Our inspection crews survey roofs, masts and power lines, and carry their equipment to site on foot.
We need a foldable four-rotor inspection drone with several sensors, which one person can unpack and fly.

1. Take-off mass: 1,450 g with battery and sensors. Our operating approval is written for this figure.
2. Payload: up to 300 g of sensor equipment, counted in the take-off mass.
3. Hover: 0.6 hours in still air on 170 W. The battery is 14.8 V, to suit our chargers, and is changed by hand without tools.
4. Full lift: at least 1.8 times the take-off weight, for gusts.
5. Sensors: wide view, zoom view, thermal view and laser distance, all along one steady line of sight. It must look from straight down to 30° above level and 90° to each side, stay level while the aircraft banks 45°, and turn at 150°/s.
6. Transport: folded by hand, with its propellers on, it fits a case compartment of 330 x 280 x 200 mm.
7. Landing: no damage from a level drop of 0.1 m onto concrete, or from touching down while drifting.
8. Weather: drizzle and blown grit.
9. Recording: on a standard microSD card (11 x 15 x 0.8 mm), changed without opening the aircraft.
10. Volume: 200 a year.
11. Cost: works cost of €6,000 each, and no more than €20,000 of tooling in all.
12. Maker: a small aircraft and instrument firm with its own assembly and electronics benches. Its regular suppliers cover casting, sheet metal, moulding, composites, turning, milling, 3D printing in plastic and metal, springs, circuit boards and surface finishing.

The designer's answer:

**What the numbers ask**

My parts list adds up to an estimated 1,600 g, not 1,450 g. I size everything for 1,640 g, or 16.1 N of weight, which leaves 40 g in hand.

- Hover needs 4 N from each rotor. Full power gives 8.5 N.
- A 0.1 m drop puts 1.64 × 9.81 × 0.1 = 1.6 J into the landing gear. I estimate its stiffness at 26 N/mm, so the peak is √(2 × 1.6 × 26,000) ≈ 290 N plus the weight, or about 19 g. I design for 85 N on a front leg and 75 N on a rear one.
- A drifting foot drags with 0.7 × 85 ≈ 60 N.

Landing governs the arms. A front foot stands about 167 mm from its hinge, which gives 14 N m. Full thrust gives only 8.5 N × 173 mm = 1.5 N m.

**Choices that set the layout**

| Question | Chosen | Rejected, and why |
|---|---|---|
| How the arms pass when folded | Front hinges at 102 mm height, rear ones at 52 mm | One level: the hinges are 144.5 mm apart lengthwise, so two folded arms with 31 mm motors could reach only 57 mm each |
| Propeller | 279 mm, folding blades | 229 mm: at equal efficiency, shaft power rises by 22%, from 131 to 160 W, and the pack runs flat in about 0.5 h |
| Shells and fittings | Sintered nylon | Moulded: 21 different pieces at even €2,000 a mould is €42,000, twice the tooling limit |
| Arm lock | Spring-loaded taper pins | Plain pins: 0.1 mm of play at 6.1 mm radius is 2.8 mm at the rotor |
| Sensor aiming | Three direct-drive motors | Geared servos: 0.5° of gear play moves the aim by 0.9 m at 100 m |

The sensors hang under the nose, with a free view ahead and downward. The battery fills the rear and slides out backward. The satellite receiver and compass stand highest, under a cap on the roof.

**Arms that fold without play**

Each arm is an 11 x 9 mm carbon tube. At the mouth of its root socket a front landing gives 85 N × 143 mm = 12 N m. Over a section modulus of 72 mm³ that is 170 MPa, before the cross-pin hole 3.5 mm inside the mouth raises it. The drilled tube's strength isn't shown and must be tested before release.

The root turns on a 7 mm stainless sleeve pressed into both cheeks of a milled fork. The 14 N m becomes about 1.5 kN on each of the root's two lugs, and about 100 MPa on the bore of the lower one, which the washer's seat shortens. Forks and roots are 7075, which is harder than 6061 and keeps this bore tight for longer.

Two pins that taper by 10° a side drop into holes set 0.15 mm to one side, and so wedge the arm against a steel dowel. The spring gives 7 N locked and 11 N lifted. Lifting the button by 3 mm frees pins that are 2.7 mm deep.

The fork's two lower screws pull on brass inserts in the nylon frame: 85 N × 164 mm over 14 mm of bracket height, shared by two, is about 0.5 kN each. These inserts are 6 mm long and the upper ones 4 mm. A boxed beam carries the front hinges, and two deep ties under the battery carry the rear ones.

**Torque on each driven axis**

For the sensor axes I ask for 150°/s within 0.05 s, which is 52 rad/s². Masses and radii are estimates for aluminium links; in magnesium the masses are about a tenth lower.

| Axis | Needed | Motor gives |
|---|---|---|
| Rotor | 0.06 N m in hover, 0.12 at full power | 0.12 rated, 0.2 peak |
| Yaw | 0.29 kg at 32 mm radius: 0.016 N m; in a 45° bank its centre of mass, about 9 mm behind the axis, adds 0.018 | 0.022 rated, 0.05 peak |
| Roll | 0.23 kg at 25 mm, plus 0.007 for imbalance: 0.015 N m | the same |
| Pitch | 0.18 kg at 23 mm, plus 0.001: 0.006 N m | the same |

No axis has a reducer. In a 45° bank, holding the yaw axis takes most of its motor's rating, and turning it draws on the peak. The three sensor joints share one set of parts. The worst bearing is the front one of the roll joint: 2.3 N overhangs by about 50 mm on bearings 7 mm apart, which gives 16 N. At 20 g that is 320 N, against a static rating of 440 N. The same landing twists the yoke's cross bar, a channel with 1.5 mm walls, by about 1 N m. That is some 60 MPa in shear, where the magnesium yields at about 85. Both sums leave out the pod's dampers, whose bounce can raise the load by about half and use up both margins: this must be worked out, and bar and bearings strengthened to suit.

**Power, heat and water**

Four 7 Ah cells hold 103.6 Wh. The motor controller limits each rotor to 18 A, so the aircraft draws at most 4 × 18 + 4.5 ≈ 77 A from a 100 A pack. The cells have 4.3 mm to swell.

A fan draws air through a grille and a water-repellent screen, over the motor controller's heat sink, up through the deck and out past the radio at the tail. Keel, bulkhead and deck keep most of this air out of the battery bay. Motor controller, power board and flight controller, all in the air stream, need a conformal coating, with plugs and barometer masked; the model has it only on the first.

**Pieces and how they are made**

| Pieces | Material | Process, and what it asks |
|---|---|---|
| Frame, covers, deck, bulkhead, battery case | PA12 | Sintered; ribs and undercuts cost no tool, but joints need play, so eight of the top cover's M2 screws have 2.6 mm holes and the tail's two have slots |
| Hinge brackets, arm roots, propeller hubs | 7075-T6 | Milled, anodised; inside corners of at least 2.1 mm in the pockets |
| Motor mounts | 6061-T6 | Milled, anodised |
| Sensor mount, yaw arm, yoke, head housing | Magnesium AZ31B | Milled; oxidised all over against drizzle, threads too, then painted outside; the model names only the paint |
| Hub plates, heat spreader | 6061-T6 | Laser cut, flat |
| Pivot sleeves, lock pins | Stainless 303 | Turned |
| Joint hubs; shaft nuts | 7075-T6; brass | Turned |
| Bushes, rollers, hinge washers | Acetal | Turned |
| Blades | PA6-GF30 | Injection moulded; 800 a year of each hand justify two tools |
| Feet | EPDM | Moulded |
| Arm and leg tubes | Carbon, glass fibre | Bought, cut to length |

Motors, bearings, cameras, rangefinder, radio, receiver, fan, motor controller, cells and battery board are also bought.

**Wires through moving joints**

Three 1.7 mm motor leads pass a 9 mm roller inside each arm root and run down the tube. A loose bow in the frame takes up the 10 mm that folding frees. Three 1.8 mm sensor cables span 3.9 mm and pass the 4.15 mm bore of the yaw shaft. No hose crosses a joint; two short ones join the barometer to ports in the flanks.

**Building and servicing it**

1. Inserts and hinge brackets go on the frame, then the motor controller, fan and bulkhead.
2. Each arm is bonded and pinned on the bench, slid into its fork and held by the sleeve.
3. The deck follows with radio and flight controller, then the sensor pod from below, then the top cover.
4. Propellers and battery go on last.

For service, ten screws and the satellite receiver's plug free the top cover. With it off, the pod comes out downward after four plugs and four screws. The card sits behind a rubber plug in the back of the camera head.

**Check against the brief**

| Need | Verdict |
|---|---|
| 1,450 g | Missed: about 1,600 g. Taking the excess out of the cells would leave some 66 Wh and lose the hover time. Can the buyer have the operating approval rewritten for the weighed aircraft? |
| 300 g payload | Not shown until the pod is weighed: the sum passes by only 5%, on estimated masses. With mount, yaw arm, yoke and head housing in aluminium, some 120 g of it, the whole pod would come to about 325 g. Magnesium takes 34% off these four: 325 − 41 = 284 g |
| 0.6 h on 170 W | Missed once a reserve is kept, and the 170 W is still to be tested: 103.6 / 170 = 0.61 h runs the pack flat, with no reserve, and the aircraft would fall. The flight controller therefore calls the pilot back at 20% of the charge, with 7 minutes left, which makes the hover 0.49 h. Only at 10%, as a last resort, does it land by itself, and the pilot can still steer it, since a roof or power line may lie below. With this reserve, 0.6 h takes 0.6 × 170 / 0.8 = 128 Wh, so cells of at least 8.6 Ah in a larger bay, and their mass more than 170 W. Will the buyer allow the power, or a shorter hover? |
| 14.8 V, battery changed by hand | Met: four 3.7 V cells in series, two thumb latches. A lead from the buyer's chargers to the blade socket isn't in the model yet |
| Lift of 1.8 times weight | To be tested: 34 / 16.1 = 2.1 expected |
| Four sensors, one steady line | One carrier holds all four parallel; steadiness to be tested |
| View and bank angles | Partly missed: the joints turn 135° down, 45° up, 100° each way and 60° in roll, but at 90° to the side a front leg stands in the view, and toward the lower side a 45° bank uses up the whole upward range. Is it enough for the buyer if the pilot turns the nose to the subject, where the view is free and the roll joint takes up the bank? |
| 150°/s | To be tested: 180°/s in yaw and roll, 300°/s in pitch intended |
| Folded size | Met: about 294 x 240 x 175 mm over the splayed blades, in 330 x 280 x 200 mm |
| Landing | To be tested, above all the drilled arm tubes, the pull-out of the lower front inserts, and the magnesium yoke with the roll bearings; in a drift also the lock pins, which 60 N × 167 mm over 12.2 mm loads with 0.8 kN each |
| Drizzle and grit | To be tested |
| microSD card | Met: a 14 x 4 mm opening for the 11 x 0.8 mm card |
| Cost, 200 a year | Not costed. Sintered shells, three like joints and only three moulds serve it; release needs quotes for parts and moulds, and the assembly hours |

Still open: the rotor motors have no continuous margin at full power, so how long they hold it must be tested. The pack is just over the 100 Wh that airlines usually accept without approval.

**Not yet in the model that follows**

- Release waits for the size of cells and bay, with the approved mass.
- It also waits for the buyer's answers on hover and side view, and for the tests and quotes named above.
- Still to be added are the coating on power board and flight controller, the oxide layer on the magnesium, the charging lead, and the strength that the yoke's bar and the roll bearings prove to need.

design.py (build123d, millimetres) builds the pieces and their assembly, and ends with product, the parts list, where each made piece names the folder of its shop programs. Its other words: bodies: what moves as one, the first standing still; joins: how the copies of a body hold; joints: a tree, each at 0 in the pose drawn; stops: copies that meet at the end of a range; springs: their two ends; cables: drawn only; order: each copy with the way it comes from, and how far; show: about six seconds of the product at work; bends: pressed aside as the other moves; limbs: a latch, tab or flap that bends as part of its piece; yearly: how many are made in a year; spec: the ratings, loads, sizes and flows of such a product; drives: what moves each axis; tools: tool points with their payload; balances: it walks, flies, swims or balances. Part 1 of 5:

FILE: design.py
"""Folding four-rotor inspection drone with a three-axis, four-sensor pod. The nose points to -y; +x is the aircraft's left."""

from functools import cache
from math import acos, atan2, cos, degrees, hypot, radians, sin, tan

from build123d import *


HEIGHT = 175
SIDES = (1, -1)
PILOT, TAP_CLEAR = 1.75, 2.5  # holes for 2.2 mm thread-forming screws
CLEAR = {1.6: 1.8, 2: 2.2, 2.5: 2.7, 3: 3.2}
MEDIUM_CLEAR, COARSE_CLEAR = 2.4, 2.6  # M2, ISO 273, where screws far apart join a sintered piece to metal, or two sintered ones
BOSS_D = 5.6
LEAD_IN, BOND, PRESS, RUN = 0.4, 0.02, 0.02, 0.03  # chamfer at the mouth of a seat; gap for retaining compound; interference on a pin; play of a running fit
CORNER_R = 2.1  # inside corners of milled pockets


def both(*points):
    """Each point and its mirror image across the centre plane."""
    return [(side * p[0], *p[1:]) for p in points for side in SIDES]


def square(width, depth, centre=(0, 0)):
    return both((width / 2, centre[1] - depth / 2), (width / 2, centre[1] + depth / 2))


def polar(radius, angle):
    return radius * cos(radians(angle)), radius * sin(radians(angle))


# Lower body
BODY_HALF, BODY_WALL, BODY_FRONT, BODY_REAR = 34, 1.8, -70, 90
KEEL_Z, KEEL_HALF, CHINE_Z, DECK_Z = 45, 29, 58, 114
BAY_HALF = 29.5  # the battery runs between ribs this far from the centre
BEAM_FRONT, BEAM_Z, CHIN_HALF, CHIN_FRONT, CHIN_Z = -86, 91, 15, -90, 96
GILL_Y, GILL_W, GILL_RAKE, GILL_Z, GILL_DEPTH = (-60, -27, 5), 12, 18, (67, 102), 0.9
INTAKE_HALF, INTAKE_Z = 29, (60, 86.5)
GRILLE_T, GRILLE_HOLE, GRILLE_PITCH = 1.5, 1.5, 2.5
SCREEN_T, FUNNEL_DRAINS = 0.3, (-18, 0, 18)
PORT_AT, PORT_PLATE, PORT_PLATE_X = (27.5, 101.5), (8.2, 18.5, 1), 27  # USB-C service port
PORT_SCREWS = [(24.7, PORT_AT[1] + side * 6.8) for side in SIDES]
BEAM_WEB, BEAM_LID, BEAM_WINDOW = 2.4, 2.8, (6, 20, 99, 107)
KNEE_X, KNEE_Y, KNEE_Z, BEAM_BLEND = 18, -57, ((88, 94), (111, DECK_Z)), 2.7
FLANK_PANEL, FLANK_HEADS, UNDER_HEADS = (57, 70, 98, 104), [(62, 68)], both((28, -80, BEAM_Z), (26.5, 48, KEEL_Z))
THIN_WALL, KEEL_POCKETS, FLANK_POCKET = 1.2, [(-11, 11, -66, -14), (-23, 23, 12, 50)], (32, 52, 63, 105)
GRILLE_SCREW = (-65, 73)
BULKHEAD_SCREWS = [(-3, 72), (-3, 106)]
DECK_SIDE_SCREWS = [(28, 111.3), (82, 111.3)]
DECK_SCREWS = both((17, -75.5), (28, -54))
BELLY_Z, BELLY_HALF, BELLY_Y, BELLY_WALL = 39, 25, (-40, 12), 1.2
BELLY_SCREWS = square(38, 40, (0, sum(BELLY_Y) / 2))
FLOW_Y, FLOW_EYES, FLOW_SCREW_X = -2, (-5, 5), 12.5
LAMP_Y, LAMP_D, LAMP_H, DRAINS = 68, 8, 4, [(0, -62), (0, 45)]

# Top cover and deck
COVER_WALL, DECK_T = 1, 1.6
NOSE_Y, NOSE_HALF, NOSE_R, TAIL_Y, TAIL_HALF = -179, 44, 19, 95, 36.5
SHOULDER_Y, WAIST_Y = -71, -50
LEDGE_Z, BAND_Z, SHOULDER_Z, CREASE_Z, ROOF_Z = 123.5, 126.5, 129.5, 137, 143.5
ROOF_FRONT, ROOF_HALF, ROOF_BLEND, SPINE_HALF, SPINE_Z = -152, 27, 3, 29.5, 141
HUMP_Z, HUMP_HALF, HUMP_Y = 148.5, 22, (-20, 64)
VISOR_HALF, VISOR_Y = 24.5, -171.5
COVER_RAIL_SCREWS = both((31.4, -31), (31.4, 52))
COVER_PAD_X, COVER_PAD_HALF = BAY_HALF - 1, 4  # the frame's pads for these screws: their inner face, and half the length of the front ones
COVER_DECK_SCREWS = both((18.5, -174.5, LEDGE_Z), (38.5, -99, SHOULDER_Z), (18, 89.5, LEDGE_Z))
COVER_BOSS_H = 4.5
TAIL_SLOT = (MEDIUM_CLEAR, 3.2)  # cover and deck may differ by 0.8 from nose to tail, so the tail's screws stand in slots, under their heads
PANEL_DEPTH, DECK_PLAY = 0.3, 0.5
CAP_Y, CAP_D, CAP_TOP_D, CAP_WALL, PLINTH_D, PLINTH_H = -55, 44, 42, 1, 48, 1.5
CAP_SCREWS = [polar(18.3, a) for a in (90, 210, 330)]
GNSS_SCREWS = both((10, 0))
CAP_SEAL_BORE, CAP_SEAL_T, CAP_SEAL_GAP, PLINTH_DRAIN = 40.4, 1, 0.7, 1.5
DECK_RIB_X, DECK_RIB_H = (30.4, 32), 10
NOSE_WALL_Y, BAFFLE_T, NOSE_NOTCH, OUTLETS, OUTLET_PITCH = -72, 1, (3.5, 4), 15, 3.7

# Boards and cooling
PCB_T, STACK = 1.6, 30.5
ESC_Y, ESC_Z, ESC_SIZE, ESC_H, PAD_T, PAD_GAP = -35, 54, 40, 3, 1, 0.8
SINK_Z, SINK_BASE, SINK_H, SINK_FINS, FIN_T, FIN_PITCH = ESC_Z + ESC_H + PAD_GAP, 1.5, 9.5, 5, 1, 5.4
FAN_Y, FAN_SIZE, FAN_T, FAN_PITCH = -63, 25, 7, 20
FAN_Z = sum(INTAKE_Z) / 2
BULKHEAD_Y, POWER_Y, POWER_Z, POWER_SIZE = (-1, 1), -4, 87, (50, 50)
POWER_HOLES = square(43, 43)
# Blade connector: three blades a pole, and three signal contacts between them
PLUG_Z, PLUG_SIZE, PLUG_REACH, PLUG_HOLE, SIGNAL_HOLE = 76, (30, 9), 4, 1.6, 0.9
PLUG_BLADES, PLUG_SIGNALS = (-12, -9, -6, 6, 9, 12), (-2.2, 0, 2.2)
PLUG_PINS = [(x, PLUG_Z - POWER_Z + side * 1.6) for x in PLUG_BLADES for side in SIDES]
SIGNAL_PINS = [(x, PLUG_Z - POWER_Z) for x in PLUG_SIGNALS]
GUIDES, GUIDE_D, GUIDE_PLAY, GUIDE_TAPER, GUIDE_SLOT = both((14, 64.5)), 5, 0.2, 2.5, 0.4
# Where the cables land on each board
POWER_LEADS, LEAD_HOLE, BULLET_L = both((19.5, PLUG_Z - POWER_Z)), 3.5, 15
POWER_PLUGS = dict(control=(-11, 21), radio=(-2.5, 21), gimbal=(8, 21), fan=(-21.3, 12.5), button=(21.3, 14))
FC_PLUGS = dict(power=(-6, -17), motors=(4.5, -17), receiver=(17, -5), service=(17, 5), radio=(6.5, 17), flow=(-17, -5), lamp=(-17, 2.5))
GIMBAL_PLUGS = dict(power=(14, 15.2), link=(-13, 16), yaw=(-15.3, -16), head=(-4.95, -16), roll=(5.4, -16), pitch=(15.3, -16))
MOTOR_PLUGS, MOTOR_PLUG_SIZE, MOTOR_PLUG_Z, POLE_PITCH = both((24.3, -44.5), (24.3, -31)), (5, 11), (107, 124), 3.3
MOTOR_PLUG_PLAY, PLUG_RAIL_H, PLUG_RAIL_PLAY = 0.1, 4, 0.3  # the motor plugs are bonded to a rail under each edge of the deck
DECK_WINDOW, SIDE_HOLE = (-66, -24), (-26, -10)
FC_Y, FC_SIZE, RADIO_Y = 0, 42, 47
RADIO_SIZE, RADIO_FINS, RADIO_SCREWS = (42, 38, 8), (37, 34, 6), square(30, 45)
GIMBAL_BOARD_Y, GIMBAL_BOARD_SIZE, GIMBAL_BOARD_Z = -98, (52, 40), 119.5
GIMBAL_BOARD_HOLES = square(45, 33)
DAMPER_D, DAMPER_H, DAMPER_Z, DAMPER_STUD = 7, 8, 118.5, 4
# The 12 g flight controller stands on gel, at 36 Hz: it gets a fifth of the rotors' shaking at 87 Hz, and a twentieth of the blades' at 173 Hz
GEL_D, GEL_WAIST, GEL_Z, GEL_THREAD = 6, 3.5, (0.8, 4), 3.5
# The barometer is shut off from the cooling air by a cap, from which a hose leads to a static port in each flank
BARO_AT, BARO_CAP, BARO_WALL = (-3, 14), (-7.4, 1.8, 11.2, 18, 7), 0.8
HOSE_D, HOSE_BORE, HOSE_Z, HOSE_BEND = 2, 1, 4.6, 6
STATIC_AT, STATIC_Z, STATIC_D = (25.8, 13.5), 110.4, 1.5
POD_PLATE, POD_HATCH, POD_SCREWS, CLAMP_T = (70, 44), (53, 41), square(62.4, 28), 3
# The pod's plate bears on four lugs, in whose wells the screws' heads lie flush and free to shift
POD_LUG_D, POD_LUG_Z, POD_WELL, POD_PLAY = 7, DECK_Z + 2 * DECK_T, 4.8, 0.4
TIE_T, TIE_SLOT, TIE_FLANGE, HAUNCH = 4, (11, 51.2), (9, 2.8), (17.5, 25.5, 49)

# Battery but for its cap
PACK_HALF, PACK_Z, PACK_Y, PACK_WALL, PACK_END = 29.2, (57.3, 108), 2.7, 1.2, 100
CELL_SIZE, CELL_Y, CELL_COUNT = (55, 82, 11), 14.5, 4  # the case leaves the stack 4.3 mm, a tenth of its height, to swell
TAB_X, TAB_SLOT, TAB_Z = 6, (5.5, 2.2), (63.6, 67.6, 85, 98)  # the tabs pass through slots of the board, clear of its socket
SWELL_FOAM, SWELL_FOAM_X, CELL_RIB_Z = (12, 50, 5), 13, (88, 92.5)
FOAM_T, FOAM_GAP, CELL_FOAM, CELL_FOAM_X, CELL_PLATE_T = 2.5, 1.7, (11, 42), 21.5, 1.2
CELL_PLATE_Y, CASE_END = CELL_Y - FOAM_GAP - CELL_PLATE_T, CELL_Y + CELL_SIZE[1]
BMS_Y, BMS_HALF, BMS_FOOT, BMS_SCREWS = 8.7, 23.5, 6.5, both((19.5, 95))
BAY_TOP, OVERTRAVEL = PACK_Z[1] + 0.5, 0.4
PACK_PANEL, PACK_PANEL_Y, PACK_PANEL_HALF = 0.3, (16, 87), 19  # the case is thinned between the edges on which it slides
BAY_FOAM, BAY_FOAM_X, PUSH_Z, HOLD_Y = (8, 20), 24, 81, 47  # two pads push the pack back onto its barbs with 12 N, two hold it down
PACK_SCREWS, PACK_FLANGE, FLANGE_Y = both((20, PACK_Z[0] - 1.5), (20, PACK_Z[1] + 1.5)), 4.3, BODY_REAR + OVERTRAVEL
BUTTON_Z, BUTTON_BOSS_D, BUTTON_Y = TIE_SLOT[1], 11.2, PACK_END - 0.5
LATCH_Z, LATCH_ROOT, LATCH_Y, LATCH_X, LATCH_BARB, LATCH_PLAY = (84, 102), 69, (80, 86.5), (30.8, 31.9), 1.25, 0.05

# Arms: pivot, sweep from the cross axis, droop, pivot to rotor, fold, the angle of the blades to the arm, and the hub's turn when they are stowed
FRONT = dict(pivot=(50, -73.5, 102), sweep=-25, droop=5.5, reach=173, fold=115, park=91, stow=20)
REAR = dict(pivot=(47, 71, 52), sweep=30, droop=0, reach=154, fold=-120, park=94, stow=34)
ARMS = [(FRONT, 1), (FRONT, -1), (REAR, 1), (REAR, -1)]
SPINS = (-1, 1, 1, -1)  # +1 is anticlockwise from above
CANT = 5  # each rotor leans about its arm, which helps the aircraft to yaw
TUBE_D, TUBE_BORE, SOCKET_D, WIRE_HOLE = 11, 9, 11.1, 7
ROOT_W, ROOT_H, ROOT_L, ROOT_GAP, ROOT_WEB, ROOT_WINDOW, KNUCKLE_R, ROOT_PIN_X = 15, 14, 24, 7, (8, 10.5), 6, 8.5, 20.5
BRACKET_H, FORK, SHIM_D, SHIM_T, SHIM_SEAT = 19.1, (-7.25, 7.05), 12, 1.25, 1
BRACKET_BACK, BRACKET_FLOOR, BRACKET_SCREW_Z = -13, -9.5, 4.6
FRONT_SCREW_Y, REAR_SCREW_Y, FRONT_PEG_Y = (-5.5, 5.5), (-14.5, 15), (-9, 7.5)
HINGE_INSERTS, PEG_D, PEG_L = (4, 6), 2.5, 2.5  # the lower inserts take the pull of thrust and landing, so they are the longer
STOP_D, STOP_L, FRONT_STOP_U, REAR_STOP_U = 3, 20, 7.5, 6
# The arm turns on a sleeve that is pressed into both cheeks. A spring in the sleeve pulls the button down, and the button's two taper pins into the root
PIVOT_D, PIVOT_TIP, PIVOT_FLANGE, PIVOT_LIP = 7, 6, (9, 0.8), 7
ROD_D, ROD_HEAD, ROD_Z, ROD_PLAY = 3.2, (5.3, 1.5), (-10, 12.5), 0.2
SPRING_D, SPRING_WIRE, SPRING_COILS, SPRING_FREE, SPRING_Z = 4.6, 0.6, 14, 21, ROD_Z[0] + ROD_HEAD[1]  # 7 N locked, 11 N lifted
SPRING_L = PIVOT_LIP - SPRING_Z
LOCK_R, LOCK_D, LOCK_SHANK, LOCK_TAPER, LOCK_NOSE, LOCK_DEPTH, LOCK_TRAVEL = 6.1, 3, (2.5, 3.5), 10, 0.7, 2.7, 3
LOCK_OFFSET, LOCK_MOUTH = 0.15, 0.3  # each hole of the root lies off its pin, so that the taper wedges the arm against its stop
LOCK_PINS = [(0, side * LOCK_R) for side in SIDES]
BUTTON_SIZE, KNOB_Z, DIMPLES, DIMPLE = (9, 17), (10.1, 16.5), [(0, side * 5) for side in SIDES], (2.5, 0.8)
ROLLER_D, BUSH_D, BUSH_BORE, BUSH_FLANGE, BUSH_L, BUSH_MOUTH = 9, 6, 5, 1, 2.5, 0.3

# Motor mount and leg; the origin is where the tube's axis meets the rotor's
TABLE_D, TABLE_T, TABLE_FLOOR = 30, 7, 2.5
MOUNT_END, TUBE_END, NECK_W, CHEEK_END, CHEEK_Z, SLOT_W, SLOT_END = -34, -19, 18, -5, -13, 11, -16.5
CROSS_PIN, CROSS_HOLE, CROSS_L, LEG_SCREW = (-26, -3.3), 2.05, 14, (-13.2, -9)
SOCKET_BEVEL, BEVEL_END, BEVEL_TOOL, SOCKET_NOTCH = 1.8, -22.5, 2.4, (2.6, 1.2)
LEAD_X, LEAD_SLOT, LEAD_PITCH, GROMMET_H = -14.3, 4.4, 1.8, 3
MOTOR_HOLES = [(8, 0), (0, 9.5), (-8, 0), (0, -9.5)]  # M3 on the standard 16 x 19 cross
TABLE_VENTS, VENT_D = [polar(9.5, a) for a in (-45, 45)], 6
LEG_X, LEG_SPLAY, LEG_D, LEG_BORE, SLEEVE_D, SLEEVE_L, SLEEVE_BLEND = -7, 8, 7, 5, 10.5, 13.5, 1.5
LEG_TOP, ANTENNA_TOP = 9, -6  # the tube runs on past its socket's flange, to between the mount's cheeks
FOOT_D, FOOT_H, FOOT_R = 10, 12, 1.5
FOOT_SOLE, FOOT_BORE = 6, 6.6  # the sole, of 45 Shore A, gives 2.3 mm in a firm landing

# Motor and propeller
BELL_D, BELL_Z, MOTOR_H, MOTOR_BASE, MOTOR_SHAFT = 31, 4.5, 20, 3.5, 4
CORE_D, CORE_Z, MOTOR_BEARING_Z = 25, (6.5, 14.5), (1.2, 11.5)
MOTOR_BACK_IRON = 1.1  # the steel ring behind the magnets
PROP_R, PIVOT_X, HUB_T, POST_D, POST_Z, HUB_PLATE_T, EYE_D = 139.7, 9.5, 2, 4.1, 7.1, 1.2, 9
HUB_SCREWS = [(0, 6), (0, -6)]  # M3, 12 mm apart round a 4 mm spigot
BLADE_Z, EYE_T, NECK_HALF, NECK_L = 2.8, 3.7, 3.5, 9.5
# Blade stations: radius, leading edge, trailing edge, height of each, thickness, width of the edges
BLADE = [(19, 3.5, -3.5, 1.85, 1.85, 3.7, 3.7), (22, 5.6, -6.4, 2.6, 0.9, 3.5, 2.3), (25.5, 7.7, -9.6, 3.6, -0.7, 3.2, 1.3), (30, 9.2, -12.5, 4.5, -2.6, 2.9, 0.9),
         (35, 9.7, -14, 5.1, -3.9, 2.7, 0.8), (43, 9.6, -14.5, 5.4, -4.7, 2.5, 0.8), (54, 9.2, -14.3, 5.4, -4.6, 2.3, 0.8), (67, 8.7, -13.7, 5.1, -3.8, 2.1, 0.8),
         (81, 8, -12.9, 4.7, -2.7, 1.9, 0.8), (96, 7.3, -12, 4.3, -1.5, 1.7, 0.8), (110, 6.5, -11, 3.9, -0.4, 1.5, 0.8), (120, 5.7, -9.8, 3.6, 0.4, 1.4, 0.8),
         (128, 4.9, -8, 3.3, 1.1, 1.3, 0.8), (134, 4, -5.8, 3, 1.6, 1.2, 0.8), (PROP_R, 2.4, -2.4, 2.7, 2.1, 1.1, 0.8)]

# Gimbal; its three axes meet at POD
POD, ROLL_RISE, BARREL_D = (0, -143, 49), 20, 31
# One joint, measured from the face of the link that it turns
DISC_D, DISC_T, SEAT_Z, SPIGOT_D, SHAFT_D, SHAFT_BORE, SHAFT_END = 22.6, 1.6, 1.1, 7, 6, 4.4, 14.7
STATOR_D, STATOR_BORE, STATOR_Z, MAGNET_BORE = 19.5, 14.2, (3.2, 9.2), 20
GIMBAL_BACK_IRON = 0.8  # the steel ring behind the magnets
# The end turns clear the disc by 0.6; the ring of star point and leads lies on those at the other end, 0.6 under the anodised flange
COIL_R, COIL_W, END_TURNS, LEAD_RING, LEAD_WINDOW = (7.9, 9.2), 3, 1, 0.7, 4.5
# Two open 686 bearings 7 mm apart: yoke and head put 16 N on the front roll bearing at 1 g and 320 N in a landing of 20 g, against a static rating of 440 N.
# The nut clamps the inner rings and their spacer; a wave spring alone sets the preload, and the outer rings are bonded under it.
RACE_D, RACE_W, RACE_Z, INNER_RING_D, OUTER_RING_BORE = 13, 3.5, (2.3, 9.3), 7.5, 11.3
RING_Z, RING_BORE, HUB_NOSE, FLANGE_D, FLANGE_Z, FLANGE_T, RING_TOP = 2, 23.2, 1.9, 29.4, 11.5, 1.3, 15
HUB_SHOULDER, FLANGE_THREAD = 0.3, 5.5
# Each stator's ring is hollowed between its screws, down to a floor that keeps the gap round the rotor narrow
HOLLOW_R, HOLLOW_W, HOLLOW_FLOOR, HOLLOWS = 12.1, 4.2, 1.2, [(80, 160), (200, 280)]
NUT_D, NUT_RIM, NUT_Z, NUT_STEP, NUT_TOP, NUT_SLOT = 8.5, 9.5, RACE_Z[1] + RACE_W, 13.3, 14.8, (1, 0.8)
# The encoder's ring has eight poles, whose field falls with the sixth power of the distance: 37 mT at the sensor, 0.05 uT at the compass, 85 mm away.
# It reads a quarter of a turn, so each joint finds its limit screw at power-up.
ENCODER_T, ENCODER_D, ENCODER_BORE, ENCODER_MAGNET_D, SENSOR_R, LEAD_R = 0.8, 28.8, 14.5, 14, 9.7, 10
PHASE_PADS = [polar(0.8, a) for a in (-120, 0, 120)]  # about the middle of the lead window, 0.9 clear of its rim
DISC_SCREWS = [polar(6.8, a) for a in (0, 120, 240)]
FLANGE_SCREWS = [polar(13, a) for a in (60, 180, 300)]
DISC_CLOCK = 90  # turns the disc's screws clear of the cable ways
IDLER_D, IDLER_RACE, IDLER_W, IDLER_Z, IDLER_THREAD, IDLER_BORE, IDLER_TOP = 8, 12, 3.5, 2.6, 7, SHAFT_BORE, 10
LINER_BORE, LINER_L, IDLER_LINER_L, POD_CABLE = 4.15, 16.5, 9.5, 1.8  # a pod cable has six 30 AWG cores; three of them span 3.9
GROMMET_BORE = 5.2
PITCH_SINK = 2.5  # the pitch rotor stands in a well of the head
# An M2 set screw in each stator's ring runs in a groove of the link that turns
YAW_RANGE, ROLL_RANGE, PITCH_RANGE = (-100, 100), (-60, 60), (-135, 45)
LIMIT_AT, LIMIT_L, LIMIT_TIPS, GROOVE_W, GROOVE_PLAY = (13.2, 0), 8, (0.3, -2.4, PITCH_SINK + 0.3), 2.7, 0.3
# Links
YAW_FACE, CAN_Z, CAN_WEB, ARM_HALF, ROLL_FACE, ROLL_CAP_H, WAY_W, WAY_FLOOR = 60.5, (51, 64), 3, 9, 45.5, 6, 4.2, 5.5
YOKE_HALF, YOKE_BAR, YOKE_CHAMFER, YOKE_PAD_D, YOKE_SKIN, YOKE_SCREW = 7, (39, 44.5), 4, 24, 1, (22, -4.4)
SIDE_SKIN, COVER_RECESS = {1: 1.6, -1: YOKE_SKIN}, 0.7  # the motor's cover is hollowed, 0.9 clear of nut and magnet and 0.8 of the screws
ROLL_CAP_SCREW, ROLL_WAY_END = (18.2, 6), 19.3
SEAM_Z, SEAM_W, SEAM_DEPTH = 60, 0.5, 0.3  # round the yaw can
YOKE_WAY_DEPTH, YOKE_FLOOR, YOKE_WALL, BAR_WAY_W, BAR_WAY_Y = 4.9, 32.4, 1.5, 3.2, 40.5
MOUNT_RING_D, MOUNT_LOW, EAR_T, EARS = 31.5, 4, 2, square(42, 30)
EAR_Z = DAMPER_Z + DAMPER_H - POD[2] - YAW_FACE
# Head
HEAD_HALF, HEAD_TOP, HEAD_R, HEAD_WALL, HEAD_SIDE = 29, 27, 7, 1.2, 3.2
PITCH_FACE, PITCH_WALL, RIB_FRONT, BOARD_ROOM_WALL = HEAD_HALF - PITCH_SINK, 2.6, -13, 1.8
CABLE_NOTCH, NOTCH_DEPTH, NOTCH_R = 4, 0.6, (7.5, 27)
YOKE_OUTER = {1: PITCH_FACE + RING_TOP, -1: HEAD_HALF + IDLER_TOP}  # on the motor's side and on the idler's
FACE_Y, HOUSING_Y, BACK_Y, CARRIER_Y, BEZEL_T = -30, (-24, 23.5), 30.5, (10, 13), 2.4
FLUTE_Y, FLUTE_W, FLUTE_DEPTH, FLUTE_R = [-20 + 4.9 * k for k in range(9)], 2.5, 1.5, 13
HEAD_SCREWS, HEAD_SCREW_Y, BOSS_GAP = square(45, 41), 26.3, (40, 36)
BEZEL_SCREW, BREATHER, COLLAR_D, COLLAR_H = (-21, -15), (0, -19.5), (24, 33), 1.2
WIDE_AT, ZOOM_AT, THERMAL_AT, RANGER_AT, RANGER_WINDOW = (-16.7, 13), (8.5, 12.5), (-13.2, -12.6), (11.5, -12.7), (28, 17)
# Round openings: centre, glass, recess. Wide and zoom look through flat windows; the thermal core's own lens stands in the bezel.
EYES = [(WIDE_AT, 10, 14.8), (ZOOM_AT, 16, 18)]
GLASS_Y, GLASS_T, GLASS_SEAT, THERMAL_BORE, GASKET = -29, 0.8, 0.6, 16, (19, 1.5, 1)
# Each camera's own front lens: across, sag, and the y of its rim
LENSES = {WIDE_AT: (8, 1.1, -26.8), ZOOM_AT: (14, 1.4, -26.8), THERMAL_AT: (10.5, 0.7, -28.6)}
MODULE_SCREWS = {WIDE_AT: 4.5, ZOOM_AT: 8, THERMAL_AT: 7, RANGER_AT: 8}  # half the distance between each module's two screws
VIDEO_Y, VIDEO_SCREWS, HEAD_CABLE_X = 17, both((15, 0)), -21
VIDEO_CHIP, CHIP_Y, SPREADER_T = (20, 26), 22, 0.8
# A microSD card is 11 x 15 x 0.8; its push-push holder passes through the video board, and the opening leaves room for a fingernail
CARD, CARD_AT, CARD_Y, CARD_SLOT, HOLDER, HOLDER_Y = (11, 15, 0.8), (0, -17), 14.7, (14, 4), (14.5, 3.5), (13.3, 27)
CARD_PLUG_SQUEEZE, CARD_PLUG_LEAD = 0.5, 0.5
CARRIER_WINDOWS = [(-11.5, 11.5, -2.6, 2.6), (-18, 1, 20.5, 30), (-4, 18, 22.3, 30), (-17, 17, -30, -22.3), (-9.5, -2.2, 5, 18.3), (-3.6, 0.9, -20, -5)]
BREATHER_SEAT, BREATHER_HOLE = (3.1, 0.4), 1.2


# ---------------------------------------------------------------- sketches and features


def rect(u0, u1, v0, v1, r=0):
    with BuildSketch() as sketch:
        with Locations(((u0 + u1) / 2, (v0 + v1) / 2)):
            RectangleRounded(abs(u1 - u0), abs(v1 - v0), r) if r else Rectangle(abs(u1 - u0), abs(v1 - v0))
    return sketch.sketch


def tile(width, height, r=0, at=(0, 0)):
    return rect(at[0] - width / 2, at[0] + width / 2, at[1] - height / 2, at[1] + height / 2, r)


def circles(d, at=((0, 0),), bore=0):
    with BuildSketch() as sketch:
        with Locations(*[tuple(p[:2]) for p in at]):
            Circle(d / 2)
            if bore:
                Circle(bore / 2, mode=Mode.SUBTRACT)
    return sketch.sketch


def slot(width, *points):
    """A slot with round ends along the points."""
    with BuildSketch() as sketch:
        for (u0, v0), (u1, v1) in zip(points, points[1:]):
            with Locations(((u0 + u1) / 2, (v0 + v1) / 2)):
                SlotCenterToCenter(hypot(u1 - u0, v1 - v0), width, rotation=degrees(atan2(v1 - v0, u1 - u0)))
    return sketch.sketch


def poly(*points):
    """A polygon; a third number rounds that corner."""
    if sum(a[0] * b[1] - a[1] * b[0] for a, b in zip(points, points[1:] + points[:1])) < 0:
        points = points[::-1]
    with BuildSketch() as sketch:
        Polygon(*[p[:2] for p in points], align=None)
        for p in points:
            if len(p) > 2 and p[2]:
                fillet(sketch.vertices().sort_by_distance((p[0], p[1], 0))[0], p[2])
    return sketch.sketch


def mirrored(*half):
    """A polygon that is symmetric about its second axis."""
    return poly(*half, *[(-p[0], *p[1:]) for p in half[::-1]])


def pad(sketch, axis, start, end, on=Location(), mode=Mode.ADD):
    """Extrudes along x (sketch in y, z), y (sketch in x, z) or z (sketch in x, y)."""
    low, high = sorted((start, end))
    plane = {"x": Plane.YZ.offset(low), "y": Plane.XZ.offset(-high), "z": Plane.XY.offset(low)}[axis]
    place = on * plane.location
    return extrude(sketch.moved(place), high - low, dir=Plane(place).z_dir, mode=mode)


def cut(sketch, axis, start, end, on=Location()):
    return pad(sketch, axis, start, end, on, Mode.SUBTRACT)


def spin(*profile, on=Location(), mode=Mode.ADD):
    """Revolves a profile of (radius, z) about z."""
    return revolve(poly(*profile).moved(on * Plane.XZ.location), Axis.Z.located(on), mode=mode)


def lead_in(d, mouth, size=LEAD_IN):
    """Chamfers a bore; mouth looks out of it."""
    spin((0, 0), (d / 2 + size, 0), (d / 2, -size), (0, -size), on=mouth, mode=Mode.SUBTRACT)


def taper(*levels, blend=0, mode=Mode.ADD):
    """Flat facets between (z, sketch) levels; blend rounds the top edge."""
    with BuildPart() as solid:
        loft([sketch.moved(Pos(0, 0, z)) for z, sketch in levels], ruled=True)
        if blend > 0:
            fillet(solid.faces().sort_by(Axis.Z)[-1].edges(), blend)
    add(solid.part, mode=mode)


def seat(point, direction):
    """The place of a fastener whose head looks along direction."""
    return Plane(origin=point, z_dir=direction).location


def spot(place, *point):
    return (place * Pos(*point)).position


def way(place, *direction):
    return spot(place, *direction) - place.position


# ---------------------------------------------------------------- frames

X, Y, Z = Vector(1, 0, 0), Vector(0, 1, 0), Vector(0, 0, 1)
FLIP, REARWARD, FORWARD = Rot(180, 0, 0), Rot(-90, 0, 0), Rot(90, 0, 0)


def heading(arm, side):
    return arm["sweep"] if side > 0 else 180 - arm["sweep"]


def arm_frame(arm, side):
    """At the pivot: x along the open arm, z up the hinge."""
    x, y, z = arm["pivot"]
    return Pos(side * x, y, z) * Rot(0, 0, heading(arm, side)) * Rot(0, arm["droop"], 0)


def bracket_frame(arm, side):
    """At the pivot, square with the body."""
    return arm_frame(arm, side) * Rot(0, 0, -heading(arm, side))


def stop_at(arm):
    """The dowel that the open arm rests on, in the left bracket."""
    u, v = (FRONT_STOP_U, -(ROOT_W + STOP_D) / 2) if arm is FRONT else (REAR_STOP_U, (ROOT_W + STOP_D) / 2)
    return tuple(spot(Rot(0, 0, arm["sweep"]), u, v, 0))[:2]


def bracket_screws(arm, rows=SIDES):
    return [(y, row * BRACKET_SCREW_Z) for y in (FRONT_SCREW_Y if arm is FRONT else REAR_SCREW_Y) for row in rows]


def bracket_pegs(arm):
    return [(y, 0) for y in (FRONT_PEG_Y if arm is FRONT else REAR_SCREW_Y)]


def lock_holes(arm, side):
    """In the root: one pair for the open arm and one for the folded."""
    shift = degrees(LOCK_OFFSET / LOCK_R) * (1 if arm["fold"] > 0 else -1)
    return [polar(LOCK_R, side * (pin - arm["sweep"] + turn)) for turn in (shift, -arm["fold"] - shift) for pin in (90, 270)]


def cant(arm, side):
    return CANT * SPINS[ARMS.index((arm, side))]


HINGES = [arm_frame(*a) for a in ARMS]
BRACKETS = [bracket_frame(*a) for a in ARMS]
MOUNTS = [hinge * Pos(arm["reach"], 0, 0) * Rot(cant(arm, side), 0, 0) for hinge, (arm, side) in zip(HINGES, ARMS)]
MOTORS = [mount * Pos(0, 0, TABLE_T) for mount in MOUNTS]
BELLS = [motor * Rot(0, 0, 90 + side * (arm["park"] - 90)) for motor, (arm, side) in zip(MOTORS, ARMS)]
HUBS = [bell * Pos(0, 0, MOTOR_H) for bell in BELLS]
PIVOTS = [hub * Rot(0, 0, a) * Pos(PIVOT_X, 0, 0) for hub in HUBS for a in (0, 180)]
LEG = Pos(LEG_X, 0, CHEEK_Z) * Rot(0, -LEG_SPLAY, 0)
LEGS = [mount * LEG for mount in MOUNTS]


def leg_drop(leg):
    """From the flange of a leg's socket to its sole, so that the foot stands on the floor."""
    upright = way(leg, 0, 0, 1).Z
    return round((leg.position.Z - FOOT_R - (FOOT_D / 2 - FOOT_R) * sin(acos(upright))) / upright + FOOT_R, 1)


HEAD = Pos(*POD)
RISE = Rot(ROLL_RISE, 0, 0)
YOKE = HEAD * RISE
YAW_JOINT = Pos(0, 0, YAW_FACE) * Rot(0, 0, 90)  # in the yaw arm
ROLL_JOINT = Plane(origin=(0, ROLL_FACE, 0), x_dir=Z, z_dir=Y).location  # in the yoke
PITCH_JOINT, IDLER_JOINT = (Plane(origin=(side * x, 0, 0), x_dir=Y, z_dir=X * side).location for side, x in zip(SIDES, (PITCH_FACE, HEAD_HALF)))  # in the yoke and in the head
JOINTS = [HEAD * YAW_JOINT, YOKE * ROLL_JOINT, YOKE * PITCH_JOINT]
DISCS = [HEAD * YAW_JOINT, YOKE * ROLL_JOINT, HEAD * PITCH_JOINT * Rot(0, 0, DISC_CLOCK)]
POWER_BOARD = Pos(0, POWER_Y, POWER_Z) * Rot(90, 0, 0)
FC_BOARD, GIMBAL_BOARD = Pos(0, FC_Y, DAMPER_Z + DAMPER_H), Pos(0, GIMBAL_BOARD_Y, GIMBAL_BOARD_Z)
DECK_TOP = DECK_Z + DECK_T
TIE_Y = [REAR["pivot"][1] + y for y in REAR_SCREW_Y]


# ---------------------------------------------------------------- fuselage


def flank(points):
    """Seats of screws that go in from both sides of the frame."""
    return [seat((side * BODY_HALF, y, z), X * side) for y, z in points for side in SIDES]


def body_section(inset=0):
    return mirrored((BODY_HALF - inset, DECK_Z + inset), (BODY_HALF - inset, CHINE_Z + inset / 5), (KEEL_HALF - inset * 0.7, KEEL_Z + inset))


@cache
def make_frame():
    inner = BODY_HALF - BODY_WALL
    with BuildPart() as frame:
        # Tub, with the beam that carries the front hinges
        pad(body_section(), "y", BODY_FRONT, BODY_REAR)
        pad(rect(-BODY_HALF, BODY_HALF, BODY_FRONT, BODY_REAR, 3), "z", KEEL_Z, DECK_Z, mode=Mode.INTERSECT)
        pad(rect(-BODY_HALF, BODY_HALF, BEAM_FRONT, BODY_FRONT + 8, 2), "z", BEAM_Z, DECK_Z)
        pad(rect(-CHIN_HALF, CHIN_HALF, CHIN_FRONT, BEAM_FRONT + 5, 3), "z", CHIN_Z, DECK_Z)
        cut(body_section(BODY_WALL), "y", BODY_FRONT + BODY_WALL, BODY_REAR - BODY_WALL)
        cut(rect(-inner, inner, BEAM_FRONT + BODY_WALL, BODY_FRONT + 4), "z", BEAM_Z + BODY_WALL, DECK_Z)
        cut(rect(BODY_WALL - CHIN_HALF, CHIN_HALF - BODY_WALL, CHIN_FRONT + BODY_WALL, BEAM_FRONT + 5), "z", CHIN_Z + BODY_WALL, DECK_Z)
        # A web and a lid close the beam to a box, with windows for the motor leads
        pad(rect(-inner, inner, BEAM_Z - 2, DECK_Z), "y", BODY_FRONT, BODY_FRONT + BEAM_WEB)
        pad(rect(-inner, inner, BEAM_FRONT, BODY_FRONT), "z", DECK_Z - BEAM_LID, DECK_Z)
        cut(rect(-12, 12, BEAM_FRONT + 6, BODY_FRONT - 2, 3), "z", DECK_Z - BEAM_LID, DECK_Z)
        for side in SIDES:
            cut(rect(side * BEAM_WINDOW[0], side * BEAM_WINDOW[1], *BEAM_WINDOW[2:], 3), "y", BODY_FRONT, BODY_FRONT + BEAM_WEB)
        pad(poly((BODY_FRONT - BEAM_BLEND, BEAM_Z), (BODY_FRONT, BEAM_Z - BEAM_BLEND), (BODY_FRONT + 3, BEAM_Z - BEAM_BLEND), (BODY_FRONT + 3, BEAM_Z)), "x", -BODY_HALF, BODY_HALF)
        # Knees above and below spread each front hinge's moment over the web and the flank; sills tie its pad to the beam's floor
        for side in SIDES:
            for low, high in KNEE_Z:
                pad(poly((side * KNEE_X, BODY_FRONT + 1), (side * inner, BODY_FRONT + 1), (side * inner, KNEE_Y), (side * (inner - 2), KNEE_Y)), "z", low, high)
            pad(poly((side * KNEE_X / 2, BEAM_Z + BODY_WALL), (side * inner, BEAM_Z + BODY_WALL), (side * inner, CHIN_Z), (side * (inner - 6), CHIN_Z)), "y", BEAM_FRONT + 1, BODY_FRONT + 1)
        # Keel and flanks are thinned where they carry least; each pocket in the keel is the sump of a drain
        for pocket in KEEL_POCKETS:
            cut(rect(*pocket, 3), "z", KEEL_Z + THIN_WALL, KEEL_Z + BODY_WALL)
        cut(rect(*FLANK_POCKET, 3), "x", THIN_WALL - BODY_HALF, BODY_HALF - THIN_WALL)
        # Battery bay: top rails, shelves and the mouth
        for side in SIDES:
            pad(rect(side * COVER_PAD_X, side * inner, COVER_RAIL_SCREWS[0][1] - COVER_PAD_HALF, COVER_RAIL_SCREWS[0][1] + COVER_PAD_HALF), "z", BAY_TOP, DECK_Z)
            pad(rect(side * COVER_PAD_X, side * inner, COVER_RAIL_SCREWS[2][1] - 16, COVER_RAIL_SCREWS[2][1] + 16), "z", BAY_TOP, DECK_Z)
            pad(poly((side * 24, PACK_Z[0]), (side * 24, PACK_Z[0] - 1.5), (side * (inner - 0.2), PACK_Z[0] - 1.5), (side * (inner + 0.3), PACK_Z[0] + 4),
                     (side * BAY_HALF, PACK_Z[0] + 4), (side * BAY_HALF, PACK_Z[0])), "y", PACK_Y, BODY_REAR - 1)
        cut(rect(-BAY_HALF, BAY_HALF, PACK_Z[0], BAY_TOP), "y", BODY_REAR - 4, BODY_REAR)
        cut(rect(-inner, inner, LATCH_Z[0] - 0.5, LATCH_Z[1] + 0.5), "y", BODY_REAR - 4, BODY_REAR)
        cut(rect(LATCH_Y[0] - 1, LATCH_Y[1], LATCH_Z[0] - 0.5, LATCH_Z[1] + 0.5), "x", -BODY_HALF, BODY_HALF)
        # Two deep ties under the battery join the rear hinges, in line with their screws
        for y in TIE_Y:
            pad(rect(-BAY_HALF, BAY_HALF, REAR["pivot"][2] - BRACKET_H / 2, PACK_Z[0] - 0.5), "y", y - TIE_T / 2, y + TIE_T / 2)
            # A flange along the top takes the push of the upper screws; it flares toward their pads
            (width, depth), top = TIE_FLANGE, PACK_Z[0] - 0.5
            edge = [(TIE_SLOT[0], y - width / 2), (inner, y - width), (inner, min(y + width, BODY_REAR - 1)), (TIE_SLOT[0], min(y + width / 2, BODY_REAR - 1))]
            pad(mirrored(*edge), "z", top - depth, top)
            for side in SIDES:
                pad(poly((side * HAUNCH[0], top), (side * inner, top), (side * BAY_HALF, HAUNCH[2]), (side * HAUNCH[1], HAUNCH[2]), (side * HAUNCH[0], top - depth)),
                    "y", y - TIE_T, min(y + TIE_T, BODY_REAR - 1))
        for x, z in [*both(TIE_SLOT), (0, TIE_SLOT[1])]:
            cut(slot(2.4, (x - 2, z), (x + 2, z)), "y", TIE_Y[0] - TIE_T, TIE_Y[0] + TIE_T)
        # Hinge pads with their pegs, inserts and wire holes
        for (arm, side), place in zip(ARMS, BRACKETS):
            back, low = side * BRACKET_BACK, -BRACKET_H / 2
            if arm is FRONT:
                pad(rect(-12, 12, low, -low, 1), "x", back - side * 5.5, back, place)
                pad(rect(-9.5, 9.5, low, -1.5), "x", back - side * 8, back, place)
            else:
                for y in REAR_SCREW_Y:
                    pad(rect(y - 4, y + 4, low, 8.5, 1), "x", back - side * (BODY_HALF - BAY_HALF), back, place)
                    pad(rect(y - 4, y + 4, low, -1, 1), "x", back - side * 8, back, place)
            pad(circles(PEG_D - 0.1, bracket_pegs(arm)), "x", back, back + side * PEG_L, place)
            for row, length in zip(SIDES, HINGE_INSERTS):
                cut(circles(3.5, bracket_screws(arm, [row])), "x", back - side * length, back, place)
                cut(circles(2.7, bracket_screws(arm, [row])), "x", back - side * (length + 2), back, place)
            cut(circles(WIRE_HOLE), "x", back - side * 8, back, place)
        # Raked gills in both flanks
        for side in SIDES:
            for y in GILL_Y:
                cut(poly((y, GILL_Z[0], 1), (y + GILL_W, GILL_Z[0], 1), (y + GILL_W + GILL_RAKE * 0.7, GILL_Z[1], 1), (y + GILL_RAKE * 0.7, GILL_Z[1], 1)),
                    "x", side * (BODY_HALF - GILL_DEPTH), side * BODY_HALF)
        # Sunk panel in each flank; the screw heads there, under the beam and under the keel are part of the frame
        for side in SIDES:
            cut(rect(*FLANK_PANEL, 1), "x", side * (BODY_HALF - 0.6), side * BODY_HALF)
        for place in flank(FLANK_HEADS) + [Pos(*at) * FLIP for at in UNDER_HEADS]:
            spin((0.8, 0), (2, 0), (2, 1.4, 0.7), (0.8, 1.4), on=place)
        # Air intake, chin slots and service port; the keel is shut but for two drains, so that the air leaves through the radio
        for side in SIDES:
            pad(rect(BODY_FRONT + 1, GRILLE_SCREW[0] + 4, GRILLE_SCREW[1] - 4, GRILLE_SCREW[1] + 4), "x", side * INTAKE_HALF, side * inner)
        cut(rect(-INTAKE_HALF, INTAKE_HALF, *INTAKE_Z, 2), "y", BODY_FRONT, BODY_FRONT + BODY_WALL)
        for k in range(6):
            cut(slot(1.1, (2.4 * k - 6, 101.5), (2.4 * k - 6, 104)), "y", CHIN_FRONT, CHIN_FRONT + BODY_WALL)
        pad(circles(4.4, PORT_SCREWS), "y", BEAM_FRONT + 1, BEAM_FRONT + 5)
        cut(circles(1.35, PORT_SCREWS), "y", BEAM_FRONT, BEAM_FRONT + 5)
        cut(tile(3.9, 9.7, 1.8, PORT_AT), "y", BEAM_FRONT, BEAM_FRONT + 8)
        cut(circles(2, DRAINS), "z", KEEL_Z, KEEL_Z + BODY_WALL)
        cut(circles(LAMP_D + 0.2, [(0, LAMP_Y)]), "z", KEEL_Z, KEEL_Z + BODY_WALL)
        cut(tile(34, 18, 2, (0, FLOW_Y)), "z", KEEL_Z, KEEL_Z + BODY_WALL)
        # The power button stands on a boss, flush with the battery's cap
        pad(circles(BUTTON_BOSS_D, [(0, BUTTON_Z)]), "y", TIE_Y[1], BUTTON_Y)
        cut(circles(8.2, [(0, BUTTON_Z)]), "y", BUTTON_Y - 11.2, BUTTON_Y)
        cut(circles(2.4, [(0, BUTTON_Z)]), "y", TIE_Y[1] - TIE_T, BUTTON_Y)
        # A static port in each flank, with the socket for its hose
        for side, (x, y) in zip(SIDES, both(STATIC_AT)):
            pad(rect(x - side * 2.2, side * inner, y - 2.2, y + 2.2), "z", BAY_TOP, DECK_Z)
            cut(circles(HOSE_D - 0.1, [(x, y)]), "z", STATIC_Z - 1, DECK_Z)
            cut(circles(STATIC_D, [(y, STATIC_Z)]), "x", x, side * BODY_HALF)
        # Bosses and screw holes
        esc = square(STACK, STACK, (0, ESC_Y))
        pad(circles(7.5, esc), "z", KEEL_Z + 1, ESC_Z)
        cut(circles(4, esc), "z", ESC_Z - 4, ESC_Z)
        cut(circles(CLEAR[3], esc), "z", ESC_Z - 6, ESC_Z)
        pad(circles(BOSS_D, BELLY_SCREWS), "z", KEEL_Z + 1, KEEL_Z + 5.5)
        cut(circles(PILOT, BELLY_SCREWS), "z", KEEL_Z, KEEL_Z + 5.5)
        for x, y in DECK_SCREWS[:2]:
            pad(rect(x - BOSS_D / 2, x + BOSS_D / 2, BEAM_FRONT + 1, y + BOSS_D / 2), "z", DECK_Z - 7, DECK_Z)
        for x, y in DECK_SCREWS[2:]:
            pad(rect(x * 0.9, x / abs(x) * inner, y - BOSS_D / 2, y + BOSS_D / 2), "z", DECK_Z - 7, DECK_Z)
        cut(circles(PILOT, DECK_SCREWS), "z", DECK_Z - 7, DECK_Z)
        cut(circles(3, COVER_RAIL_SCREWS), "z", DECK_Z - 4, DECK_Z)
        cut(circles(TAP_CLEAR, [GRILLE_SCREW, *BULKHEAD_SCREWS, *DECK_SIDE_SCREWS]), "x", -BODY_HALF, BODY_HALF)
    return frame.part

@cache
def make_grille():
    low, high = INTAKE_Z
    posts, mouth, floor = square(FAN_PITCH, FAN_PITCH, (0, FAN_Z)), FAN_Y - SCREEN_T, FAN_Z - (FAN_SIZE - 1) / 2
    holes = [(GRILLE_PITCH * i, FAN_Z + GRILLE_PITCH * j) for i in range(-10, 11) for j in range(-4, 5)]

    def funnel(*levels):
        loft([tile(width, height, 1, (0, FAN_Z)).moved(Plane.XZ.offset(-y).location) for y, width, height in levels], ruled=True)

    with BuildPart() as grille:
        # A funnel leads from the holes to the fan's mouth, so that the fan draws only outside air
        funnel((BODY_FRONT, 2 * INTAKE_HALF - 1, FAN_SIZE + 1), (mouth - 1, FAN_SIZE + 3, FAN_SIZE + 1), (mouth, FAN_SIZE + 1, FAN_SIZE + 1))
        with BuildPart(mode=Mode.SUBTRACT):
            funnel((BODY_FRONT, 2 * INTAKE_HALF - 6, FAN_SIZE - 1), (mouth - 1, FAN_SIZE - 1, FAN_SIZE - 1))
        cut(circles(FAN_SIZE - 1.6, [(0, FAN_Z)]), "y", mouth - 1, mouth)
        pad(rect(-INTAKE_HALF - 2, INTAKE_HALF + 2, low - 1.5, high + 1.5, 2), "y", BODY_FRONT - GRILLE_T, BODY_FRONT)
        cut(circles(GRILLE_HOLE, [h for h in holes if min(hypot(h[0] - x, h[1] - z) for x, z in posts) > 3.4]), "y", BODY_FRONT - GRILLE_T, BODY_FRONT)
        for x in FUNNEL_DRAINS:  # what the screen sheds runs out at the funnel's floor
            cut(tile(4, 1, 0.4, (x, floor + 0.4)), "y", BODY_FRONT - GRILLE_T, BODY_FRONT)
        pad(circles(5, posts), "y", BODY_FRONT, mouth)
        cut(circles(PILOT, posts), "y", BODY_FRONT, mouth)
        for side in SIDES:
            pad(rect(BODY_FRONT, GRILLE_SCREW[0] + 3, GRILLE_SCREW[1] - 3, GRILLE_SCREW[1] + 3), "x", side * (INTAKE_HALF - 5.2), side * (INTAKE_HALF - 0.1))
            cut(circles(PILOT, [GRILLE_SCREW]), "x", side * (INTAKE_HALF - 5.2), side * INTAKE_HALF)
    return grille.part


@cache
def make_fan_screen():
    """Keeps drizzle and grit out of the fuselage."""
    with BuildPart() as screen:
        with BuildSketch():
            add(circles(FAN_SIZE - 1.6))
            with GridLocations(2, 2, 12, 12):
                Rectangle(1.6, 1.6, mode=Mode.SUBTRACT)
            add(tile(FAN_SIZE, FAN_SIZE, 2.5) - circles(FAN_SIZE - 2))
        extrude(amount=SCREEN_T)
        cut(circles(TAP_CLEAR, square(FAN_PITCH, FAN_PITCH)), "z", 0, SCREEN_T)
    return screen.part


@cache
def make_bulkhead():
    """Carries the power board, guides the pack onto its plug, and keeps the cooling air out of the battery bay."""
    half, (front, rear) = BODY_HALF - BODY_WALL - 0.1, BULKHEAD_Y
    posts, parallel = [(x, POWER_Z + z) for x, z in POWER_HOLES], PACK_Y + PLUG_REACH + 0.5 - rear
    window = (PLUG_SIZE[0] / 2 + 1, PLUG_Z - 6, POWER_Z + 14)
    with BuildPart() as bulkhead:
        pad(mirrored((half, DECK_Z - 0.2), (half, CHINE_Z + 0.5), (KEEL_HALF - 0.6, KEEL_Z + 4.5)), "y", rear - 1, rear)
        pad(rect(-half, half, GUIDES[0][1] - 3.5, BULKHEAD_SCREWS[1][1] + 4), "y", front, rear)
        pad(rect(-window[0] - 1, window[0] + 1, window[1] - 1, window[2] + 1, 3), "y", POWER_Y, front)
        cut(rect(-window[0], window[0], *window[1:], 2), "y", POWER_Y, rear)
        pad(circles(BOSS_D, posts), "y", POWER_Y, front)
        cut(circles(PILOT, posts), "y", POWER_Y, rear)
        for y, z in BULKHEAD_SCREWS:
            for side in SIDES:
                pad(rect(y - 3, front, z - 2.8, z + 2.8), "x", side * (half - 6), side * half)
                cut(circles(PILOT, [(y, z)]), "x", side * (half - 6), side * half)
        # The guide pins are home in their sockets before the blades touch
        for x, z in GUIDES:
            spin((0, 0), (GUIDE_D / 2, 0), (GUIDE_D / 2, parallel), (GUIDE_D / 2 - 1, parallel + GUIDE_TAPER), (0, parallel + GUIDE_TAPER), on=seat((x, rear, z), Y))
    return bulkhead.part


@cache
def make_belly_cover():
    def plan(inset):
        return rect(inset - BELLY_HALF, BELLY_HALF - inset, BELLY_Y[0] + inset, BELLY_Y[1] - inset, 6 - inset)

    eyes = [(x, FLOW_Y) for x in FLOW_EYES]
    with BuildPart() as belly:
        taper((BELLY_Z, plan(1.5)), (KEEL_Z, plan(0)))
        fillet(belly.faces().sort_by(Axis.Z)[0].edges(), 1.5)
        taper((BELLY_Z + BELLY_WALL, plan(2.6)), (KEEL_Z, plan(BELLY_WALL)), mode=Mode.SUBTRACT)
        # Screw wells, sensor posts and windows
        pad(circles(7, BELLY_SCREWS), "z", BELLY_Z + 1, KEEL_Z)
        cut(circles(4.8, BELLY_SCREWS), "z", BELLY_Z, KEEL_Z - DECK_T)
        cut(circles(TAP_CLEAR, BELLY_SCREWS), "z", BELLY_Z, KEEL_Z)
        pad(circles(5, both((FLOW_SCREW_X, FLOW_Y))), "z", BELLY_Z + 1, KEEL_Z + 0.5)
        cut(circles(PILOT, both((FLOW_SCREW_X, FLOW_Y))), "z", BELLY_Z + 1, KEEL_Z + 0.5)
        pad(tile(20, 11, 2, (0, FLOW_Y)), "z", BELLY_Z + 1, BELLY_Z + 2)
        cut(circles(8.2, eyes), "z", BELLY_Z, BELLY_Z + 1)
        cut(circles(6, eyes), "z", BELLY_Z, BELLY_Z + 2)
    return belly.part


def cover_plan(w=0):
    """The cover seen from above, drawn in by w."""
    return mirrored((NOSE_HALF - w, NOSE_Y + w, NOSE_R - w), (NOSE_HALF - w, SHOULDER_Y - w / 4), (BODY_HALF - w, WAIST_Y - w / 4), (BODY_HALF - w, 60 + w / 6),
                    (TAIL_HALF - w, 68 + w / 6), (TAIL_HALF - w, TAIL_Y - w, 7 - w))


@cache
def cover_form(w=0):
    """The outside of the top cover, or with w the room inside it."""
    slope = (ROOF_FRONT - NOSE_Y) / (ROOF_Z - BAND_Z)

    def nose(z, half, turn_y, waist, r=NOSE_R - 2):
        return z - w, mirrored((half - w, NOSE_Y + slope * max(z - BAND_Z, 0) + w, r - w), (half - w, turn_y - w / 4), (waist - w, WAIST_Y - w / 4))

    def spine(z, half, front, rear, front_r, rear_r):
        return z - w, mirrored((half - w, front + w, front_r - w), (half - w, rear - w, rear_r - w))

    with BuildPart() as form:
        pad(cover_plan(w), "z", DECK_Z, LEDGE_Z - w)
        taper(nose(LEDGE_Z, NOSE_HALF, SHOULDER_Y, BODY_HALF, NOSE_R), nose(BAND_Z, NOSE_HALF, SHOULDER_Y, BODY_HALF, NOSE_R), nose(SHOULDER_Z, 41, SHOULDER_Y, 31, NOSE_R - 1))
        taper(nose(SHOULDER_Z, 35.5, -64, 28.5), nose(CREASE_Z, 33, -64, 27.5), nose(ROOF_Z, ROOF_HALF, -64, 25), blend=ROOF_BLEND - w)
        taper(spine(LEDGE_Z, SPINE_HALF, -66, 84, 3, 3), spine(SPINE_Z, 28, -66, HUMP_Y[1] + 7, 3, 9))
        taper(spine(SPINE_Z, 28, -66, -8, 3, 3), spine(ROOF_Z, 26.3, -66, -8, 3, 3))
        taper(spine(SPINE_Z, 28, HUMP_Y[0] - 6, HUMP_Y[1] + 7, 14, 9), spine(HUMP_Z, HUMP_HALF, *HUMP_Y, 11, 11), blend=ROOF_BLEND - w)
        # The notch in the nose
        taper((LEDGE_Z - w, rect(-VISOR_HALF - w, VISOR_HALF + w, NOSE_Y - 9, VISOR_Y + w, 2 + w)),
              (CREASE_Z + 2, rect(2.5 - VISOR_HALF - w, VISOR_HALF - 2.5 + w, NOSE_Y - 9, VISOR_Y + 5 + w, 2 + w)), mode=Mode.SUBTRACT)
    return form.part


@cache
def make_top_cover():
    screws = [(x, y, LEDGE_Z) for x, y in COVER_RAIL_SCREWS] + COVER_DECK_SCREWS
    under_cap = Pos(0, CAP_Y, 0)
    with BuildPart() as cover:
        add(cover_form())
        add(cover_form(COVER_WALL), mode=Mode.SUBTRACT)
        # Screw bosses
        for x, y in COVER_RAIL_SCREWS:
            pad(rect(x - 2.4, x + 2.4, y - 2.6, y + 2.6), "z", DECK_Z, LEDGE_Z - 0.5)
        for x, y, z in COVER_DECK_SCREWS:
            pad(circles(BOSS_D, [(x, y)]), "z", z - COVER_BOSS_H, z - 0.5)
        for x, y, z in screws:
            hole = tile(*TAIL_SLOT, 1.1, (x, y)) if y > HUMP_Y[1] else circles(COARSE_CLEAR, [(x, y)])
            cut(hole, "z", DECK_Z, z)
            cut(circles(4.3, [(x, y)]), "z", z, z + 4)
        # Plinth of the antenna cap
        spin((0, ROOF_Z - 0.5), (PLINTH_D / 2, ROOF_Z - 0.5), (PLINTH_D / 2, ROOF_Z + 0.5), (PLINTH_D / 2 - 0.8, ROOF_Z + PLINTH_H), (CAP_D / 2 + 0.2, ROOF_Z + PLINTH_H),
             (CAP_D / 2 + 0.2, ROOF_Z), (0, ROOF_Z), on=under_cap)
        cut(teeth(4, CAP_D / 2, PLINTH_D / 2 + 1, PLINTH_DRAIN), "z", ROOF_Z, ROOF_Z + PLINTH_H, under_cap * Rot(0, 0, 45))  # drains
        cut(circles(TAP_CLEAR, CAP_SCREWS + GNSS_SCREWS), "z", ROOF_Z - COVER_WALL, ROOF_Z, under_cap)
        cut(circles(8, [(0, 9)]), "z", ROOF_Z - COVER_WALL, ROOF_Z, under_cap)
        # Panel lines on both roofs; the wall follows them inside, and keeps its thickness
        for z, y0, y1, half, island in ((ROOF_Z, -130, -101, 18, (-126, -109)), (HUMP_Z, -5, 52, 15.5, (17, 46))):
            for u0, u1, v0, v1 in ((half - 6, half, y0, y1), (-half, 6 - half, y0, y1), (-4.5, 4.5, *island)):
                pad(rect(u0 - COVER_WALL, u1 + COVER_WALL, v0 - COVER_WALL, v1 + COVER_WALL, 2.5), "z", z - COVER_WALL - PANEL_DEPTH, z - PANEL_DEPTH)
                cut(rect(u0, u1, v0, v1, 1.5), "z", z - PANEL_DEPTH, z)
        pad(rect(-10, 10, TAIL_Y - 9.5, TAIL_Y - 3, 1), "z", LEDGE_Z - COVER_WALL - PANEL_DEPTH, LEDGE_Z - PANEL_DEPTH)
        for k in range(-2, 3):  # ribbed marks on the tail's ledge
            cut(slot(1.6, (4 * k, TAIL_Y - 7.5), (4 * k, TAIL_Y - 5)), "z", LEDGE_Z - PANEL_DEPTH, LEDGE_Z)
        # One wall shuts off the nose, and one fits round the radio, so that the fan's air passes through the radio's fins to the outlet in the tail
        with BuildPart():
            for y in (NOSE_WALL_Y, RADIO_Y - 1):
                pad(rect(-NOSE_HALF, NOSE_HALF, DECK_TOP + 0.3, HUMP_Z), "y", y, y + BAFFLE_T)
            add(cover_form(COVER_WALL / 2), mode=Mode.INTERSECT)
            cut(rect(-NOSE_NOTCH[0], NOSE_NOTCH[0], DECK_TOP, DECK_TOP + NOSE_NOTCH[1]), "y", NOSE_WALL_Y, NOSE_WALL_Y + BAFFLE_T)
            for side in SIDES:
                cut(rect(side * (DECK_RIB_X[0] - 0.4), side * (DECK_RIB_X[1] + 0.4), DECK_TOP, DECK_TOP + DECK_RIB_H), "y", NOSE_WALL_Y, NOSE_WALL_Y + BAFFLE_T)
            for width, height in ((RADIO_SIZE[0], RADIO_SIZE[2]), (RADIO_FINS[0], RADIO_SIZE[2] + RADIO_FINS[2])):
                cut(rect(-width / 2 - 0.4, width / 2 + 0.4, DECK_TOP, DECK_TOP + height + 0.4), "y", RADIO_Y - 2, RADIO_Y + 2)
        for k in range(OUTLETS):
            x = OUTLET_PITCH * (k - OUTLETS // 2)
            cut(slot(2.5, (x, DECK_TOP + 1.6), (x, LEDGE_Z - 2.8)), "y", TAIL_Y - COVER_WALL, TAIL_Y)
    return cover.part


def damper_posts(places):
    pad(circles(8, places), "z", DECK_TOP, DAMPER_Z)
    cut(circles(4, places), "z", DAMPER_Z - 4, DAMPER_Z)
    cut(circles(CLEAR[3], places), "z", DECK_Z, DAMPER_Z)
